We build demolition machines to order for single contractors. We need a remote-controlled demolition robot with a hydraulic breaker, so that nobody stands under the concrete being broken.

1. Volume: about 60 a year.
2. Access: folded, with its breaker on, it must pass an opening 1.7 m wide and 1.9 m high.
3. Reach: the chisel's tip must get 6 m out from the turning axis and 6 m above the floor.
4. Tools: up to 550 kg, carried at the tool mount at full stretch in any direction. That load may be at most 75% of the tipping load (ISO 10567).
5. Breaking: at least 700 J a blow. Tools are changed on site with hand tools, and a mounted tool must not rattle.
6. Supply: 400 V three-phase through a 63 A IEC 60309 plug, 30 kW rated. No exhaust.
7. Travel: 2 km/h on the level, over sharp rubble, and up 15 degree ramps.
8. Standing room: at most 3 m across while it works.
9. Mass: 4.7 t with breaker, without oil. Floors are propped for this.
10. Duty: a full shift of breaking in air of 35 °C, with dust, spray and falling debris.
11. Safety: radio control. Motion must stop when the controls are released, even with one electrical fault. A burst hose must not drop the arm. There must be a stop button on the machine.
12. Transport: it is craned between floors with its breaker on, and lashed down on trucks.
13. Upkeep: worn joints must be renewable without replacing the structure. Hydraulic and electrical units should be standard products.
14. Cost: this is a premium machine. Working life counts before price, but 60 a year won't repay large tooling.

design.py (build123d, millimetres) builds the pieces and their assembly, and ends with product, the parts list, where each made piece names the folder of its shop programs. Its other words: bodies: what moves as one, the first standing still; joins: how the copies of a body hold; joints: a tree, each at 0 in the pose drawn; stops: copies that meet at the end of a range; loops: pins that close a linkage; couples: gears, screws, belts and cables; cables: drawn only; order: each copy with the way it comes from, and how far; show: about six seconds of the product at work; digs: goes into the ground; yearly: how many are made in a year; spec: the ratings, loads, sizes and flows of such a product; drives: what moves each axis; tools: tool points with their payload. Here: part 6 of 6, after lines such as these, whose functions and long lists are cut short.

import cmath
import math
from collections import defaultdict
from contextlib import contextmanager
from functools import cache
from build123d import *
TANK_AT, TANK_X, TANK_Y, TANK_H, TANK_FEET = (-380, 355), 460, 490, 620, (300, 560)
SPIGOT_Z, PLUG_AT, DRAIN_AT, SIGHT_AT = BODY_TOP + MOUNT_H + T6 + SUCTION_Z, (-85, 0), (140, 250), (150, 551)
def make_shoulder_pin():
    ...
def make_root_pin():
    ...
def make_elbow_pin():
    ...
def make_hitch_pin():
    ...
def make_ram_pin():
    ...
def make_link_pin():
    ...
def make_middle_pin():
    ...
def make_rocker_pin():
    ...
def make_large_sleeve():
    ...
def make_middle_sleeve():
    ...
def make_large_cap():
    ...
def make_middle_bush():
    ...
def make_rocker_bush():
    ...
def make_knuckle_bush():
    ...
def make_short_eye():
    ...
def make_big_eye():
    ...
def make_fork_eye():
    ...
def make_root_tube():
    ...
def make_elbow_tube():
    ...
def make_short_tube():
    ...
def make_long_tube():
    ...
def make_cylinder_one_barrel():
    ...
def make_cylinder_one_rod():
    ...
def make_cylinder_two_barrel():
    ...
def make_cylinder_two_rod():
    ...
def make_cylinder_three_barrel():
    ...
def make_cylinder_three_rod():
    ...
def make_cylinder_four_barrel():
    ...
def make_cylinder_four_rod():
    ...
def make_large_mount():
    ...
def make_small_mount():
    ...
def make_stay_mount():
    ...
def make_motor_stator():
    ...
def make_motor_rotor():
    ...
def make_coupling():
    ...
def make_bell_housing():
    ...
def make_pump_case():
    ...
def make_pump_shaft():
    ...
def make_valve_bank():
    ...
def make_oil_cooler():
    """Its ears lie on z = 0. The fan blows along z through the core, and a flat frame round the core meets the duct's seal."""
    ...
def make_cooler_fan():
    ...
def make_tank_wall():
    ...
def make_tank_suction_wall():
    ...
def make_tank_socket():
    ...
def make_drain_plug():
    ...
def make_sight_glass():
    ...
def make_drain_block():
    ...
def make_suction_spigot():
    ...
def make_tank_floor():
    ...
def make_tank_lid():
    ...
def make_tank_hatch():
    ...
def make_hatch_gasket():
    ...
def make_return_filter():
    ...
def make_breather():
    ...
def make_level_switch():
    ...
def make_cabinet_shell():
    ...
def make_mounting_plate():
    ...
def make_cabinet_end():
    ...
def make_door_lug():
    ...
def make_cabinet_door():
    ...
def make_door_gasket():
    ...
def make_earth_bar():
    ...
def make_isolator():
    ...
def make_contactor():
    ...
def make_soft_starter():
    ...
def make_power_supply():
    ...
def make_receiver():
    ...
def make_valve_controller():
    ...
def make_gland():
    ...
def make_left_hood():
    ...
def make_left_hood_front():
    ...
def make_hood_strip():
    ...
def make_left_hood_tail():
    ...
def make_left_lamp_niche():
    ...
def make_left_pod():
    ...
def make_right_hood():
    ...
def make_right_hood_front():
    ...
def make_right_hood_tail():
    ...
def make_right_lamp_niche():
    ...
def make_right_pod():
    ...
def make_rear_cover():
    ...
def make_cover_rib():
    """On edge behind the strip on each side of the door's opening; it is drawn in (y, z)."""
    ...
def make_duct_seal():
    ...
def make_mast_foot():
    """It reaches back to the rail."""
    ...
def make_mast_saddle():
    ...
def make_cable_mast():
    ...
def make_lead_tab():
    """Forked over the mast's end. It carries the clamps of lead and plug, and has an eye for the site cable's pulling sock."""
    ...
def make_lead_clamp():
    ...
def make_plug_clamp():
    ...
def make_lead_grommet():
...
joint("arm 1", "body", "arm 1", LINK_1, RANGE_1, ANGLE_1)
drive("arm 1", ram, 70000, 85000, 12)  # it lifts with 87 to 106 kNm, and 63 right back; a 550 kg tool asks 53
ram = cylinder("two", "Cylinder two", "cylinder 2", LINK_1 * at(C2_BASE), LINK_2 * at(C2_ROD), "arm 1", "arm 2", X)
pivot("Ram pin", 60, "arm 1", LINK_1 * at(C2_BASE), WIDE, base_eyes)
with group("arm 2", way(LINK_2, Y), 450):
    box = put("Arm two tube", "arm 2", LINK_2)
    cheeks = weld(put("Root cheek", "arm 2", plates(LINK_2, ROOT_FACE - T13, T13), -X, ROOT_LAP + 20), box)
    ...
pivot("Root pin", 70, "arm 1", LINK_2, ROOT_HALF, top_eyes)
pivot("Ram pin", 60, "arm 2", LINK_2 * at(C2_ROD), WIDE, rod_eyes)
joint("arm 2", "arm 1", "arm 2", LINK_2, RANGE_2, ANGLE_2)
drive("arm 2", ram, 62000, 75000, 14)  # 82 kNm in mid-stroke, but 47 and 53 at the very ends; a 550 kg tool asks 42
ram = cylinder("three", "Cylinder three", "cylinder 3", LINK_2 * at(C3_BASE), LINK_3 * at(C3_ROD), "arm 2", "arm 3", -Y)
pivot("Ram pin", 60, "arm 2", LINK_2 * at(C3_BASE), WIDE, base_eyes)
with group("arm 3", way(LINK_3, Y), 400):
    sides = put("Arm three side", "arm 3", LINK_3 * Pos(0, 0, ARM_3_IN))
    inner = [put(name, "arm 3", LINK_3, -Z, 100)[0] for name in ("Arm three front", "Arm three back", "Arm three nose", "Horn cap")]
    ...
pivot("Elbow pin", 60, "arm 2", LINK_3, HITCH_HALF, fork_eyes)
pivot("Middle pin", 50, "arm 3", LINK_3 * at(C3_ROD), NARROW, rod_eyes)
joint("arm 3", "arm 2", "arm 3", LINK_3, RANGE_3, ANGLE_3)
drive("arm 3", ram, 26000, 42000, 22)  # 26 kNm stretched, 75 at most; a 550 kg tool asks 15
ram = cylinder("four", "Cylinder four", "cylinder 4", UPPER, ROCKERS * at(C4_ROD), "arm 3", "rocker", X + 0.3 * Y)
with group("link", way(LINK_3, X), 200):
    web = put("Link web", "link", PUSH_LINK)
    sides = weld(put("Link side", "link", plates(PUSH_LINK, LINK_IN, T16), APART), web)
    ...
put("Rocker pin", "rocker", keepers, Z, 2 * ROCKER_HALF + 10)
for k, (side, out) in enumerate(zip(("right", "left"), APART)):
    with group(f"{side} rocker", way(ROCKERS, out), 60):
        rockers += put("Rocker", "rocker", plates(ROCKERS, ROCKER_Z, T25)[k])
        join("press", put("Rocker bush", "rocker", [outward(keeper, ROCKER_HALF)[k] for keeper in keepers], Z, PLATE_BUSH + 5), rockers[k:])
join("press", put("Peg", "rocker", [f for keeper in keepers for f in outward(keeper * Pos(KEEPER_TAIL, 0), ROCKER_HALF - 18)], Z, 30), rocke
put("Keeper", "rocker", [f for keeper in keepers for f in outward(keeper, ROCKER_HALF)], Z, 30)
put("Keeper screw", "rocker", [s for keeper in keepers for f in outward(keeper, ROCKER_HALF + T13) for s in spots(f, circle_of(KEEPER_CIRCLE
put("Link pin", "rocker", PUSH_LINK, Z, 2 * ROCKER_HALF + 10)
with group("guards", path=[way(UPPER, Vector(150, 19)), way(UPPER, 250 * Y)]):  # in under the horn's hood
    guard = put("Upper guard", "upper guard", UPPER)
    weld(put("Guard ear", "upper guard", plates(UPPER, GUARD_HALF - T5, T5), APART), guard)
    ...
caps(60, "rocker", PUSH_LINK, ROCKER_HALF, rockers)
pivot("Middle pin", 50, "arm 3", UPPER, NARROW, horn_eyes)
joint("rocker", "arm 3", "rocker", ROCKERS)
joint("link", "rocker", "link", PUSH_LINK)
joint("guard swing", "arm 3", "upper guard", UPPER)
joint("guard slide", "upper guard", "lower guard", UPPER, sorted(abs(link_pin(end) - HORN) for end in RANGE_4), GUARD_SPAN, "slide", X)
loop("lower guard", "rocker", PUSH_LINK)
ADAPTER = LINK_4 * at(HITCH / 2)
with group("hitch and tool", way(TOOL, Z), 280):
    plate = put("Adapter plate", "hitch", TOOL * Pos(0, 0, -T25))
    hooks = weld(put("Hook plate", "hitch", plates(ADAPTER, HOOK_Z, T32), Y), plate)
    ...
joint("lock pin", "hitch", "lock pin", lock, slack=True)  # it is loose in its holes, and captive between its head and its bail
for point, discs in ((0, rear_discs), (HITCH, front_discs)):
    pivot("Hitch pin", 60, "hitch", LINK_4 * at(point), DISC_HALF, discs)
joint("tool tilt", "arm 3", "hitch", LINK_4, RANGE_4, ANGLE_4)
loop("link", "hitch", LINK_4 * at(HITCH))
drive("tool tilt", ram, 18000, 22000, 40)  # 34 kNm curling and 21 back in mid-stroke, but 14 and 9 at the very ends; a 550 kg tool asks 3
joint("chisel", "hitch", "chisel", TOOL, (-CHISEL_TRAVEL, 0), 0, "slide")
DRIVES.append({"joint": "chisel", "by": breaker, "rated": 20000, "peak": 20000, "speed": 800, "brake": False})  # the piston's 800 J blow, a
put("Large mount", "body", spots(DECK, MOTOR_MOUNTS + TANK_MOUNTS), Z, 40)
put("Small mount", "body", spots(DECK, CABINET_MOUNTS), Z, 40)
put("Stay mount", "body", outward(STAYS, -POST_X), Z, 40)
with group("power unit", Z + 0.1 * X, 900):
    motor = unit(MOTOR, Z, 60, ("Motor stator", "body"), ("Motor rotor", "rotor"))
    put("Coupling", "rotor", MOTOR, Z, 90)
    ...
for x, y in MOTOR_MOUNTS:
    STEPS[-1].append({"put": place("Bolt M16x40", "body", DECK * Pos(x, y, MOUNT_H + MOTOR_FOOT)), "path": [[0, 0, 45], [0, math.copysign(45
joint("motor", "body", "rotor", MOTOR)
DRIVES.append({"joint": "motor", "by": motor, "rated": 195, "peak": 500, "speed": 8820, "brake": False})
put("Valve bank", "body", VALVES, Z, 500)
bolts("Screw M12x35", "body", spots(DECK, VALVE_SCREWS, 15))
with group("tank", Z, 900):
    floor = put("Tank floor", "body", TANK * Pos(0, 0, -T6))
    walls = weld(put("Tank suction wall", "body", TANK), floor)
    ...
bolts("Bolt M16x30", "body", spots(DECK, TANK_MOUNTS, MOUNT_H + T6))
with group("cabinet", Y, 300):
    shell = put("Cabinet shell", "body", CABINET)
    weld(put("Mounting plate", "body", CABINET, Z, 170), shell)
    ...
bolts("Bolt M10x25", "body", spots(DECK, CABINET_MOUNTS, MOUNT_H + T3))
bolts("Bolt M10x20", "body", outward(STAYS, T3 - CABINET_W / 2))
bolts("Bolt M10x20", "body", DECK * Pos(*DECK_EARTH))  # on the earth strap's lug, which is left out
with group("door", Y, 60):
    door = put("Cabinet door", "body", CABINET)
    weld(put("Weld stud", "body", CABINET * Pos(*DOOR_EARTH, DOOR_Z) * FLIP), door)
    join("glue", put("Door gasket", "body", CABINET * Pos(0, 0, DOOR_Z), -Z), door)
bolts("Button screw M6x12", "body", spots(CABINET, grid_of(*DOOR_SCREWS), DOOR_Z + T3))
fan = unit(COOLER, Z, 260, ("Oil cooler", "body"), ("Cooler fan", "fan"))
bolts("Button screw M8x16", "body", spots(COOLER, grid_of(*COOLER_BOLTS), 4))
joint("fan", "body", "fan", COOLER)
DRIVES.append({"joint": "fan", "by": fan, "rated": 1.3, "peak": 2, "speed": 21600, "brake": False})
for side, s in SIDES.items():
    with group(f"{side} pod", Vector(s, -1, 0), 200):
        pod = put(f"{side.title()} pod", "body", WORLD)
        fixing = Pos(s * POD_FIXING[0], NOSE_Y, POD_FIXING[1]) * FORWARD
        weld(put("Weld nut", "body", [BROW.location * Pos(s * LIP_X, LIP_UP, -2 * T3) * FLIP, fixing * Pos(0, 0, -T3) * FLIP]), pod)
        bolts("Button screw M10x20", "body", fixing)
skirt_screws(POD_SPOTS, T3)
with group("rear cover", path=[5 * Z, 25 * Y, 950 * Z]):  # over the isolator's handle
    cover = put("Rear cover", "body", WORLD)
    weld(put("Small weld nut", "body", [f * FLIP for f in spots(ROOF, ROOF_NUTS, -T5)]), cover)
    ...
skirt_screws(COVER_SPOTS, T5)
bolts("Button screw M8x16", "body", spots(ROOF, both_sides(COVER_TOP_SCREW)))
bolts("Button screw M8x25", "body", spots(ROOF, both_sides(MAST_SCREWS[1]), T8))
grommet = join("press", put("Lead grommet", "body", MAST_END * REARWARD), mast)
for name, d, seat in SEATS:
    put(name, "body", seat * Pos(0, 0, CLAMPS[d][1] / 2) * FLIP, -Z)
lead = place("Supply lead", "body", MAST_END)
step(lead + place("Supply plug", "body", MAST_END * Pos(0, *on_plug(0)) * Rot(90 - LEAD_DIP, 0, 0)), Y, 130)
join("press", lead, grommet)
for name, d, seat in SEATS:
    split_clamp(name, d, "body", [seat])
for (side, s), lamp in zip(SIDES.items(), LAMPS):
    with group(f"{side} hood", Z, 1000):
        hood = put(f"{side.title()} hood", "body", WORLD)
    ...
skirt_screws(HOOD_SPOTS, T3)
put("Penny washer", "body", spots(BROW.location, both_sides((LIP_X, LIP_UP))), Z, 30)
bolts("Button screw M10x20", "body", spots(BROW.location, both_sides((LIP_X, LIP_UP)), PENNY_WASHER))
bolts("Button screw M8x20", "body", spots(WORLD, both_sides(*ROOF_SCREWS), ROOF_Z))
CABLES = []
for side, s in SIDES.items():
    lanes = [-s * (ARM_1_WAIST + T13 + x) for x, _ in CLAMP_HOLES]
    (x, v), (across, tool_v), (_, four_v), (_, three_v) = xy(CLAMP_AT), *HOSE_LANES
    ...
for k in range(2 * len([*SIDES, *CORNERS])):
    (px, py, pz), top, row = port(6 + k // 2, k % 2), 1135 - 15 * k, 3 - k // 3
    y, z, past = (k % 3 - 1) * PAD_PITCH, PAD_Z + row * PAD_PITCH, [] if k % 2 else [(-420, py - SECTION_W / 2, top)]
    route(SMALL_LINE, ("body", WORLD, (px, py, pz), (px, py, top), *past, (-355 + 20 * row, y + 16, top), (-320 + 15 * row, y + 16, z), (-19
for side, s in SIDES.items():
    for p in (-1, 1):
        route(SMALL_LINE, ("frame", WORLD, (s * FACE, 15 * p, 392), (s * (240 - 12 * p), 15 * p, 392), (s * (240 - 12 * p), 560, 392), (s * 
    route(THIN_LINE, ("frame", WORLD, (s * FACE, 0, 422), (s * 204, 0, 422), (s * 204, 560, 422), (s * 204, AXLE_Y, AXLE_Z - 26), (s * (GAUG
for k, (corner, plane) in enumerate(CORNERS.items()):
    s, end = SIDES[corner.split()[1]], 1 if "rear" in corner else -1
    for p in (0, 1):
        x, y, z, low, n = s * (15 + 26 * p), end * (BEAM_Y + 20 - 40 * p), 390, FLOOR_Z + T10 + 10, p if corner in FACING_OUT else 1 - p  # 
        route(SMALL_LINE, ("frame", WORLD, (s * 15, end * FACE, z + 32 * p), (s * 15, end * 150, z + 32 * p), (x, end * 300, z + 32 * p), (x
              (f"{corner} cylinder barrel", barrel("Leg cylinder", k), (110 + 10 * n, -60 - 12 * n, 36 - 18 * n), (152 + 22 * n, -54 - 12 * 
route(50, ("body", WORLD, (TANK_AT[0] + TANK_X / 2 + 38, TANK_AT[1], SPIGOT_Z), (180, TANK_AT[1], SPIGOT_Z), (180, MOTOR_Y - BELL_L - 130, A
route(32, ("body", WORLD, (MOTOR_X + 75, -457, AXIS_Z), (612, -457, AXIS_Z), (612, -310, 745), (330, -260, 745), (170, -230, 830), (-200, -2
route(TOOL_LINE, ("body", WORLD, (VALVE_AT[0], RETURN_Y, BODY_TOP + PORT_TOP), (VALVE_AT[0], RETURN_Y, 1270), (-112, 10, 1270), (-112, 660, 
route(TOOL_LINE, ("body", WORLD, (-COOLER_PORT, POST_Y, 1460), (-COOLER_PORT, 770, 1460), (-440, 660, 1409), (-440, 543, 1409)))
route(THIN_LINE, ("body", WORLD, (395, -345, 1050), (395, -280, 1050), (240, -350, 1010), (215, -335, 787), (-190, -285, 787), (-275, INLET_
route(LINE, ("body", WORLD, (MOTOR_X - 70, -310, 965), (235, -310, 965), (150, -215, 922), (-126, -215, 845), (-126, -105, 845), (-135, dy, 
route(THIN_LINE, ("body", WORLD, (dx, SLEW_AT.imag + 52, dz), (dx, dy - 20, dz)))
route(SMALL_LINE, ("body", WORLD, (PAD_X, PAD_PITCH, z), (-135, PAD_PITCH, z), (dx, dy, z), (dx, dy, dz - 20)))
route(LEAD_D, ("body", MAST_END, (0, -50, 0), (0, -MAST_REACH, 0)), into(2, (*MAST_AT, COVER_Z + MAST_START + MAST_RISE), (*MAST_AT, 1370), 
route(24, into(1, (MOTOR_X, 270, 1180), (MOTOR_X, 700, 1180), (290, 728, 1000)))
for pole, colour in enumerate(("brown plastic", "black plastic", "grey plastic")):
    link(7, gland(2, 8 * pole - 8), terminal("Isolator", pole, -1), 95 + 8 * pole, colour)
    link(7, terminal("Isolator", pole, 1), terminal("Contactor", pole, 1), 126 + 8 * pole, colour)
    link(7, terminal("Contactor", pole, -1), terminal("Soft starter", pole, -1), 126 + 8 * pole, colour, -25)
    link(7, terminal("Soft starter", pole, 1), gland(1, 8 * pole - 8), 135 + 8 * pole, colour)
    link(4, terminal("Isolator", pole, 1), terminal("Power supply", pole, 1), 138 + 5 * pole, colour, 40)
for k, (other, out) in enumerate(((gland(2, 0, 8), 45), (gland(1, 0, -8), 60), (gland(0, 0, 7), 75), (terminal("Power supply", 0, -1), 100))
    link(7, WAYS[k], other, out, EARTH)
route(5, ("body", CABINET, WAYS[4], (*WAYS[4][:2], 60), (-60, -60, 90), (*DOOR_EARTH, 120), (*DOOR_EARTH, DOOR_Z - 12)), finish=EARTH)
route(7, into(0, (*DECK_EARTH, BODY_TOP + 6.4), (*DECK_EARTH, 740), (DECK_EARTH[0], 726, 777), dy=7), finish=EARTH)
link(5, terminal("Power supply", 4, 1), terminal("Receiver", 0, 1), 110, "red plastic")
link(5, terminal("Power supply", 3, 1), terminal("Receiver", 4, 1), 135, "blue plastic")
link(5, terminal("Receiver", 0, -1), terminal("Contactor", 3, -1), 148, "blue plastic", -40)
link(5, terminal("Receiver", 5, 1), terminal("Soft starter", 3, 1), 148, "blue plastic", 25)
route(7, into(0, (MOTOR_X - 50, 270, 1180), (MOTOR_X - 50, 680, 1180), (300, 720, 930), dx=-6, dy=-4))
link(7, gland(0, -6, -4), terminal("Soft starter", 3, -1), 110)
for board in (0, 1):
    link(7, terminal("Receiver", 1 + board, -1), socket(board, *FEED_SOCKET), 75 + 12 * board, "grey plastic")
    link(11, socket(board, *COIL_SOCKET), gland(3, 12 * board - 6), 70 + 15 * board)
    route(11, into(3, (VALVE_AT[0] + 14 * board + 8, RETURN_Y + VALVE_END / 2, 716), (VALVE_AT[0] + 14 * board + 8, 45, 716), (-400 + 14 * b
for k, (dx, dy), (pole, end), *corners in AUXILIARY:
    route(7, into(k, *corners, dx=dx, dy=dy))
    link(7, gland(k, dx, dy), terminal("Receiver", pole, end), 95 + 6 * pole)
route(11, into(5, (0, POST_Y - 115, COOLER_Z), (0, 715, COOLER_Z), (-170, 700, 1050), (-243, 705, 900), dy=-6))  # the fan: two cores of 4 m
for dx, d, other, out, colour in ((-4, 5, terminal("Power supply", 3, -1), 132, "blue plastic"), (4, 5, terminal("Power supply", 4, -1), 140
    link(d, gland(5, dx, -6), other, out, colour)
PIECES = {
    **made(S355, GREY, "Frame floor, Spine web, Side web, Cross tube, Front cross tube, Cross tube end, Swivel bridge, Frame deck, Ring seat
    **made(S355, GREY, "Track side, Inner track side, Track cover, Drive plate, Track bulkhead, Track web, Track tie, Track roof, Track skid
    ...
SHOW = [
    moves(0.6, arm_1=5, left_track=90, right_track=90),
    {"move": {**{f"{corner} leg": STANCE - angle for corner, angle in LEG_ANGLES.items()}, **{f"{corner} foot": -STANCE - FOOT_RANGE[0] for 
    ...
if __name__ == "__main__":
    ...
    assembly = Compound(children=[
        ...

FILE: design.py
        *[spot * piece for piece in [socket_screw(16, 45)] for spot in AT["Screw M16x45"]],  # Screw M16x45
        *[spot * piece for piece in [make_cylinder_one_barrel()] for spot in AT["Cylinder one barrel"]],  # Cylinder one barrel
        *[spot * piece for piece in [make_cylinder_one_rod()] for spot in AT["Cylinder one rod"]],  # Cylinder one rod
        *[spot * piece for piece in [make_ram_pin()] for spot in AT["Ram pin"]],  # Ram pin
        *[spot * piece for piece in [make_middle_sleeve()] for spot in AT["Middle sleeve"]],  # Middle sleeve
        *[spot * piece for piece in [make_arm_one_side()] for spot in AT["Arm one side"]],  # Arm one side
        *[spot * piece for piece in [make_arm_one_back()] for spot in AT["Arm one back"]],  # Arm one back
        *[spot * piece for piece in [make_arm_one_web()] for spot in AT["Arm one web"]],  # Arm one web
        *[spot * piece for piece in [make_arm_one_front()] for spot in AT["Arm one front"]],  # Arm one front
        *[spot * piece for piece in [make_arm_one_rib()] for spot in AT["Arm one rib"]],  # Arm one rib
        *[spot * piece for piece in [make_other_arm_one_side()] for spot in AT["Other arm one side"]],  # Other arm one side
        *[spot * piece for piece in [make_arm_one_liner()] for spot in AT["Arm one liner"]],  # Arm one liner
        *[spot * piece for piece in [make_arm_one_doubler()] for spot in AT["Arm one doubler"]],  # Arm one doubler
        *[spot * piece for piece in [make_arm_one_boss()] for spot in AT["Arm one boss"]],  # Arm one boss
        *[spot * piece for piece in [make_arm_one_lug()] for spot in AT["Arm one lug"]],  # Arm one lug
        *[spot * piece for piece in [make_big_eye()] for spot in AT["Big eye"]],  # Big eye
        *[spot * piece for piece in [make_clamp_bed()] for spot in AT["Clamp bed"]],  # Clamp bed
        *[spot * piece for piece in [make_clamp_jaw()] for spot in AT["Clamp jaw"]],  # Clamp jaw
        *[spot * piece for piece in [make_clamp_bar()] for spot in AT["Clamp bar"]],  # Clamp bar
        *[spot * piece for piece in [hexagon_bolt(8, 80)] for spot in AT["Bolt M8x80"]],  # Bolt M8x80
        *[spot * piece for piece in [make_shoulder_pin()] for spot in AT["Shoulder pin"]],  # Shoulder pin
        *[spot * piece for piece in [make_large_sleeve()] for spot in AT["Large sleeve"]],  # Large sleeve
        *[spot * piece for piece in [make_large_cap()] for spot in AT["Large cap"]],  # Large cap
        *[spot * piece for piece in [make_cylinder_two_barrel()] for spot in AT["Cylinder two barrel"]],  # Cylinder two barrel
        *[spot * piece for piece in [make_cylinder_two_rod()] for spot in AT["Cylinder two rod"]],  # Cylinder two rod
        *[spot * piece for piece in [make_arm_two_tube()] for spot in AT["Arm two tube"]],  # Arm two tube
        *[spot * piece for piece in [make_root_cheek()] for spot in AT["Root cheek"]],  # Root cheek
        *[spot * piece for piece in [make_root_wrap()] for spot in AT["Root wrap"]],  # Root wrap
        *[spot * piece for piece in [make_lifting_ring()] for spot in AT["Lifting ring"]],  # Lifting ring
        *[spot * piece for piece in [make_root_tube()] for spot in AT["Root tube"]],  # Root tube
        *[spot * piece for piece in [make_arm_two_end()] for spot in AT["Arm two end"]],  # Arm two end
        *[spot * piece for piece in [make_arm_two_cheek()] for spot in AT["Arm two cheek"]],  # Arm two cheek
        *[spot * piece for piece in [make_fork_plate()] for spot in AT["Fork plate"]],  # Fork plate
        *[spot * piece for piece in [make_fork_eye()] for spot in AT["Fork eye"]],  # Fork eye
        *[spot * piece for piece in [make_hose_bracket()] for spot in AT["Hose bracket"]],  # Hose bracket
        *[spot * piece for piece in [make_bulkhead_plate()] for spot in AT["Bulkhead plate"]],  # Bulkhead plate
        *[spot * piece for piece in [make_coupling_shield()] for spot in AT["Coupling shield"]],  # Coupling shield
        *[spot * piece for piece in [make_bulkhead_coupler()] for spot in AT["Bulkhead coupler"]],  # Bulkhead coupler
        *[spot * piece for piece in [make_coupler_nut()] for spot in AT["Coupler nut"]],  # Coupler nut
        *[spot * piece for piece in [make_bulkhead_union()] for spot in AT["Bulkhead union"]],  # Bulkhead union
        *[spot * piece for piece in [make_union_nut()] for spot in AT["Union nut"]],  # Union nut
        *[spot * piece for piece in [make_root_pin()] for spot in AT["Root pin"]],  # Root pin
        *[spot * piece for piece in [make_cylinder_three_barrel()] for spot in AT["Cylinder three barrel"]],  # Cylinder three barrel
        *[spot * piece for piece in [make_cylinder_three_rod()] for spot in AT["Cylinder three rod"]],  # Cylinder three rod
        *[spot * piece for piece in [make_arm_three_side()] for spot in AT["Arm three side"]],  # Arm three side
        *[spot * piece for piece in [make_arm_three_front()] for spot in AT["Arm three front"]],  # Arm three front
        *[spot * piece for piece in [make_arm_three_back()] for spot in AT["Arm three back"]],  # Arm three back
        *[spot * piece for piece in [make_arm_three_nose()] for spot in AT["Arm three nose"]],  # Arm three nose
        *[spot * piece for piece in [make_horn_cap()] for spot in AT["Horn cap"]],  # Horn cap
        *[spot * piece for piece in [make_elbow_tube()] for spot in AT["Elbow tube"]],  # Elbow tube
        *[spot * piece for piece in [make_short_tube()] for spot in AT["Short tube"]],  # Short tube
        *[spot * piece for piece in [make_long_tube()] for spot in AT["Long tube"]],  # Long tube
        *[spot * piece for piece in [make_short_eye()] for spot in AT["Short eye"]],  # Short eye
        *[spot * piece for piece in [make_hose_cleat()] for spot in AT["Hose cleat"]],  # Hose cleat
        *[spot * piece for piece in [make_hose_clamp()] for spot in AT["Hose clamp"]],  # Hose clamp
        *[spot * piece for piece in [socket_screw(6, 40)] for spot in AT["Screw M6x40"]],  # Screw M6x40
        *[spot * piece for piece in [make_coupling_guard()] for spot in AT["Coupling guard"]],  # Coupling guard
        *[spot * piece for piece in [make_middle_bush()] for spot in AT["Middle bush"]],  # Middle bush

        *[spot * piece for piece in [make_tool_manifold()] for spot in AT["Tool manifold"]],  # Tool manifold
        *[spot * piece for piece in [hexagon_bolt(10, 25)] for spot in AT["Bolt M10x25"]],  # Bolt M10x25
        *[spot * piece for piece in [make_elbow_pin()] for spot in AT["Elbow pin"]],  # Elbow pin
        *[spot * piece for piece in [make_middle_pin()] for spot in AT["Middle pin"]],  # Middle pin
        *[spot * piece for piece in [make_cylinder_four_barrel()] for spot in AT["Cylinder four barrel"]],  # Cylinder four barrel
        *[spot * piece for piece in [make_cylinder_four_rod()] for spot in AT["Cylinder four rod"]],  # Cylinder four rod
        *[spot * piece for piece in [make_link_web()] for spot in AT["Link web"]],  # Link web
        *[spot * piece for piece in [make_link_side()] for spot in AT["Link side"]],  # Link side
        *[spot * piece for piece in [make_short_tube()] for spot in AT["Short link tube"]],  # Short link tube
        *[spot * piece for piece in [make_long_tube()] for spot in AT["Long link tube"]],  # Long link tube
        *[spot * piece for piece in [make_rocker_pin()] for spot in AT["Rocker pin"]],  # Rocker pin
        *[spot * piece for piece in [make_rocker()] for spot in AT["Rocker"]],  # Rocker
        *[spot * piece for piece in [make_rocker_bush()] for spot in AT["Rocker bush"]],  # Rocker bush
        *[spot * piece for piece in [make_peg()] for spot in AT["Peg"]],  # Peg
        *[spot * piece for piece in [make_keeper()] for spot in AT["Keeper"]],  # Keeper
        *[spot * piece for piece in [make_keeper_screw()] for spot in AT["Keeper screw"]],  # Keeper screw
        *[spot * piece for piece in [make_link_pin()] for spot in AT["Link pin"]],  # Link pin
        *[spot * piece for piece in [make_upper_guard()] for spot in AT["Upper guard"]],  # Upper guard
        *[spot * piece for piece in [make_guard_ear()] for spot in AT["Guard ear"]],  # Guard ear
        *[spot * piece for piece in [make_lower_guard()] for spot in AT["Lower guard"]],  # Lower guard
        *[spot * piece for piece in [make_guard_gib()] for spot in AT["Guard gib"]],  # Guard gib
        *[spot * piece for piece in [make_guard_gusset()] for spot in AT["Guard gusset"]],  # Guard gusset
        *[spot * piece for piece in [make_guard_crossbar()] for spot in AT["Guard crossbar"]],  # Guard crossbar
        *[spot * piece for piece in [make_crossbar_end()] for spot in AT["Crossbar end"]],  # Crossbar end
        *[spot * piece for piece in [make_guard_rib()] for spot in AT["Guard rib"]],  # Guard rib
        *[spot * piece for piece in [make_adapter_plate()] for spot in AT["Adapter plate"]],  # Adapter plate
        *[spot * piece for piece in [make_hook_plate()] for spot in AT["Hook plate"]],  # Hook plate
        *[spot * piece for piece in [make_hook_cheek()] for spot in AT["Hook cheek"]],  # Hook cheek
        *[spot * piece for piece in [make_breaker()] for spot in AT["Breaker"]],  # Breaker
        *[spot * piece for piece in [make_chisel()] for spot in AT["Chisel"]],  # Chisel
        *[spot * piece for piece in [make_lock_washer()] for spot in AT["Lock washer"]],  # Lock washer
        *[spot * piece for piece in [hexagon_bolt(20, 60)] for spot in AT["Bolt M20x60"]],  # Bolt M20x60
        *[spot * piece for piece in [make_hitch_bar()] for spot in AT["Hitch bar"]],  # Hitch bar
        *[spot * piece for piece in [make_wedge_guide()] for spot in AT["Wedge guide"]],  # Wedge guide
        *[spot * piece for piece in [make_hitch_rear()] for spot in AT["Hitch rear"]],  # Hitch rear
        *[spot * piece for piece in [make_knuckle_plate()] for spot in AT["Knuckle plate"]],  # Knuckle plate
        *[spot * piece for piece in [make_lock_lug()] for spot in AT["Lock lug"]],  # Lock lug
        *[spot * piece for piece in [make_hitch_disc()] for spot in AT["Hitch disc"]],  # Hitch disc
        *[spot * piece for piece in [make_hitch_front()] for spot in AT["Hitch front"]],  # Hitch front
        *[spot * piece for piece in [make_knuckle_bush()] for spot in AT["Knuckle bush"]],  # Knuckle bush
        *[spot * piece for piece in [make_knuckle_pin()] for spot in AT["Knuckle pin"]],  # Knuckle pin
        *[spot * piece for piece in [make_penny_washer()] for spot in AT["Penny washer"]],  # Penny washer
        *[spot * piece for piece in [button_screw(10, 20)] for spot in AT["Button screw M10x20"]],  # Button screw M10x20
        *[spot * piece for piece in [make_wedge()] for spot in AT["Wedge"]],  # Wedge
        *[spot * piece for piece in [make_wedge_pin()] for spot in AT["Wedge pin"]],  # Wedge pin
        *[spot * piece for piece in [make_wedge_pin_ring()] for spot in AT["Wedge pin ring"]],  # Wedge pin ring
        *[spot * piece for piece in [make_hitch_pin()] for spot in AT["Hitch pin"]],  # Hitch pin
        *[spot * piece for piece in [make_large_mount()] for spot in AT["Large mount"]],  # Large mount
        *[spot * piece for piece in [make_small_mount()] for spot in AT["Small mount"]],  # Small mount
        *[spot * piece for piece in [make_stay_mount()] for spot in AT["Stay mount"]],  # Stay mount
        *[spot * piece for piece in [make_motor_stator()] for spot in AT["Motor stator"]],  # Motor stator
        *[spot * piece for piece in [make_motor_rotor()] for spot in AT["Motor rotor"]],  # Motor rotor
        *[spot * piece for piece in [make_coupling()] for spot in AT["Coupling"]],  # Coupling
        *[spot * piece for piece in [make_set_screw()] for spot in AT["Set screw"]],  # Set screw
        *[spot * piece for piece in [make_bell_housing()] for spot in AT["Bell housing"]],  # Bell housing
        *[spot * piece for piece in [hexagon_bolt(16, 40)] for spot in AT["Bolt M16x40"]],  # Bolt M16x40
        *[spot * piece for piece in [make_pump_case()] for spot in AT["Pump case"]],  # Pump case
        *[spot * piece for piece in [make_pump_shaft()] for spot in AT["Pump shaft"]],  # Pump shaft
        *[spot * piece for piece in [make_valve_bank()] for spot in AT["Valve bank"]],  # Valve bank
        *[spot * piece for piece in [make_tank_floor()] for spot in AT["Tank floor"]],  # Tank floor
        *[spot * piece for piece in [make_tank_suction_wall()] for spot in AT["Tank suction wall"]],  # Tank suction wall
        *[spot * piece for piece in [make_suction_spigot()] for spot in AT["Suction spigot"]],  # Suction spigot
        *[spot * piece for piece in [make_tank_wall()] for spot in AT["Tank wall"]],  # Tank wall
        *[spot * piece for piece in [make_tank_socket()] for spot in AT["Tank socket"]],  # Tank socket
        *[spot * piece for piece in [make_tank_lid()] for spot in AT["Tank lid"]],  # Tank lid
        *[spot * piece for piece in [make_hatch_gasket()] for spot in AT["Hatch gasket"]],  # Hatch gasket
        *[spot * piece for piece in [make_tank_hatch()] for spot in AT["Tank hatch"]],  # Tank hatch
        *[spot * piece for piece in [hexagon_bolt(8, 20)] for spot in AT["Bolt M8x20"]],  # Bolt M8x20
        *[spot * piece for piece in [make_return_filter()] for spot in AT["Return filter"]],  # Return filter
        *[spot * piece for piece in [make_drain_plug()] for spot in AT["Drain plug"]],  # Drain plug
        *[spot * piece for piece in [make_drain_block()] for spot in AT["Drain block"]],  # Drain block
        *[spot * piece for piece in [make_sight_glass()] for spot in AT["Sight glass"]],  # Sight glass
        *[spot * piece for piece in [make_breather()] for spot in AT["Breather"]],  # Breather
        *[spot * piece for piece in [make_level_switch()] for spot in AT["Level switch"]],  # Level switch
        *[spot * piece for piece in [hexagon_bolt(16, 30)] for spot in AT["Bolt M16x30"]],  # Bolt M16x30
        *[spot * piece for piece in [make_cabinet_shell()] for spot in AT["Cabinet shell"]],  # Cabinet shell
        *[spot * piece for piece in [make_mounting_plate()] for spot in AT["Mounting plate"]],  # Mounting plate
        *[spot * piece for piece in [make_cabinet_end()] for spot in AT["Cabinet end"]],  # Cabinet end
        *[spot * piece for piece in [make_door_lug()] for spot in AT["Door lug"]],  # Door lug
        *[spot * piece for piece in [make_gland()] for spot in AT["Gland"]],  # Gland
        *[spot * piece for piece in [make_gland_nut()] for spot in AT["Gland nut"]],  # Gland nut
        *[spot * piece for piece in [make_earth_bar()] for spot in AT["Earth bar"]],  # Earth bar
        *[spot * piece for piece in [make_isolator()] for spot in AT["Isolator"]],  # Isolator
        *[spot * piece for piece in [make_contactor()] for spot in AT["Contactor"]],  # Contactor
        *[spot * piece for piece in [make_soft_starter()] for spot in AT["Soft starter"]],  # Soft starter
        *[spot * piece for piece in [make_power_supply()] for spot in AT["Power supply"]],  # Power supply
        *[spot * piece for piece in [make_receiver()] for spot in AT["Receiver"]],  # Receiver
        *[spot * piece for piece in [socket_screw(5, 10)] for spot in AT["Screw M5x10"]],  # Screw M5x10
        *[spot * piece for piece in [make_valve_controller()] for spot in AT["Valve controller"]],  # Valve controller
        *[spot * piece for piece in [hexagon_bolt(10, 20)] for spot in AT["Bolt M10x20"]],  # Bolt M10x20
        *[spot * piece for piece in [make_cabinet_door()] for spot in AT["Cabinet door"]],  # Cabinet door
        *[spot * piece for piece in [make_weld_stud()] for spot in AT["Weld stud"]],  # Weld stud
        *[spot * piece for piece in [make_door_gasket()] for spot in AT["Door gasket"]],  # Door gasket
        *[spot * piece for piece in [button_screw(6, 12)] for spot in AT["Button screw M6x12"]],  # Button screw M6x12
        *[spot * piece for piece in [make_oil_cooler()] for spot in AT["Oil cooler"]],  # Oil cooler
        *[spot * piece for piece in [make_cooler_fan()] for spot in AT["Cooler fan"]],  # Cooler fan
        *[spot * piece for piece in [button_screw(8, 16)] for spot in AT["Button screw M8x16"]],  # Button screw M8x16
        *[spot * piece for piece in [make_left_pod()] for spot in AT["Left pod"]],  # Left pod
        *[spot * piece for piece in [make_weld_nut()] for spot in AT["Weld nut"]],  # Weld nut
        *[spot * piece for piece in [make_right_pod()] for spot in AT["Right pod"]],  # Right pod
        *[spot * piece for piece in [make_rear_cover()] for spot in AT["Rear cover"]],  # Rear cover
        *[spot * piece for piece in [make_cover_rib()] for spot in AT["Cover rib"]],  # Cover rib
        *[spot * piece for piece in [make_duct_seal()] for spot in AT["Duct seal"]],  # Duct seal
        *[spot * piece for piece in [make_stop_button()] for spot in AT["Stop button"]],  # Stop button
        *[spot * piece for piece in [make_stop_contacts()] for spot in AT["Stop contacts"]],  # Stop contacts
        *[spot * piece for piece in [make_aerial()] for spot in AT["Aerial"]],  # Aerial

        *[spot * piece for piece in [make_aerial_nut()] for spot in AT["Aerial nut"]],  # Aerial nut
        *[spot * piece for piece in [make_mast_foot()] for spot in AT["Mast foot"]],  # Mast foot
        *[spot * piece for piece in [make_cable_mast()] for spot in AT["Cable mast"]],  # Cable mast
        *[spot * piece for piece in [make_mast_saddle()] for spot in AT["Mast saddle"]],  # Mast saddle
        *[spot * piece for piece in [make_lead_tab()] for spot in AT["Lead tab"]],  # Lead tab
        *[spot * piece for piece in [make_lead_grommet()] for spot in AT["Lead grommet"]],  # Lead grommet
        *[spot * piece for piece in [button_screw(8, 20)] for spot in AT["Button screw M8x20"]],  # Button screw M8x20
        *[spot * piece for piece in [button_screw(8, 25)] for spot in AT["Button screw M8x25"]],  # Button screw M8x25
        *[spot * piece for piece in [make_lead_clamp()] for spot in AT["Lead clamp"]],  # Lead clamp
        *[spot * piece for piece in [make_plug_clamp()] for spot in AT["Plug clamp"]],  # Plug clamp
        *[spot * piece for piece in [make_supply_lead()] for spot in AT["Supply lead"]],  # Supply lead
        *[spot * piece for piece in [make_supply_plug()] for spot in AT["Supply plug"]],  # Supply plug
        *[spot * piece for piece in [socket_screw(6, 35)] for spot in AT["Screw M6x35"]],  # Screw M6x35
        *[spot * piece for piece in [socket_screw(6, 90)] for spot in AT["Screw M6x90"]],  # Screw M6x90
        *[spot * piece for piece in [make_left_hood()] for spot in AT["Left hood"]],  # Left hood
        *[spot * piece for piece in [make_left_hood_front()] for spot in AT["Left hood front"]],  # Left hood front
        *[spot * piece for piece in [make_left_hood_tail()] for spot in AT["Left hood tail"]],  # Left hood tail
        *[spot * piece for piece in [make_hood_strip()] for spot in AT["Hood strip"]],  # Hood strip
        *[spot * piece for piece in [make_left_lamp_niche()] for spot in AT["Left lamp niche"]],  # Left lamp niche
        *[spot * piece for piece in [make_lamp_grommet()] for spot in AT["Lamp grommet"]],  # Lamp grommet
        *[spot * piece for piece in [make_lamp()] for spot in AT["Lamp"]],  # Lamp
        *[spot * piece for piece in [make_lamp_lens()] for spot in AT["Lamp lens"]],  # Lamp lens
        *[spot * piece for piece in [make_right_hood()] for spot in AT["Right hood"]],  # Right hood
        *[spot * piece for piece in [make_right_hood_front()] for spot in AT["Right hood front"]],  # Right hood front
        *[spot * piece for piece in [make_right_hood_tail()] for spot in AT["Right hood tail"]],  # Right hood tail
        *[spot * piece for piece in [make_right_lamp_niche()] for spot in AT["Right lamp niche"]],  # Right lamp niche
        *[spot * piece for piece in [make_line_fitting()] for spot in AT["Line fitting"]],  # Line fitting
        *[spot * piece for piece in [make_heavy_line_fitting()] for spot in AT["Heavy line fitting"]],  # Heavy line fitting
        *[spot * piece for piece in [make_tool_line_fitting()] for spot in AT["Tool line fitting"]],  # Tool line fitting
        *[spot * piece for piece in [make_tool_line_elbow()] for spot in AT["Tool line elbow"]],  # Tool line elbow
        *[spot * piece for piece in [make_left_loop_spiral()] for spot in AT["Left loop spiral"]],  # Left loop spiral
        *[spot * piece for piece in [make_left_arm_spiral()] for spot in AT["Left arm spiral"]],  # Left arm spiral
        *[spot * piece for piece in [make_left_tool_spiral()] for spot in AT["Left tool spiral"]],  # Left tool spiral
        *[spot * piece for piece in [make_right_loop_spiral()] for spot in AT["Right loop spiral"]],  # Right loop spiral
        *[spot * piece for piece in [make_right_arm_spiral()] for spot in AT["Right arm spiral"]],  # Right arm spiral
        *[spot * piece for piece in [make_right_tool_spiral()] for spot in AT["Right tool spiral"]],  # Right tool spiral
    ])

product = {
    "name": "Demolition robot",
    "yearly": 60,
    "pieces": PIECES,
    "bodies": dict(BODIES),
    "joins": JOINS,
    "joints": JOINTS,
    "stops": STOPS,
    "loops": LOOPS,
    "couples": COUPLES,
    "drives": DRIVES,
    "tools": [{"on": "Hitch rear-1", "at": listed(ADAPTER.position), "payload_kg": 550}],
    "cables": CABLES,
    "order": STEPS[0],  # every steel thread goes in with thread locker, which also seals those in the tank's lid
    "show": SHOW,
    "digs": ["Chisel-1"],
    "spec": {
        "grams": 4_700_000,
        "volts": 400,
        "watts": 30000,
        "flows": [{"of": "oil", "bar": 0, "in": [*TANK_AT, SPIGOT_Z], "out": [TANK_AT[0] + TANK_X / 2 + 30, TANK_AT[1], SPIGOT_Z], "bore": 38}],
    },
}
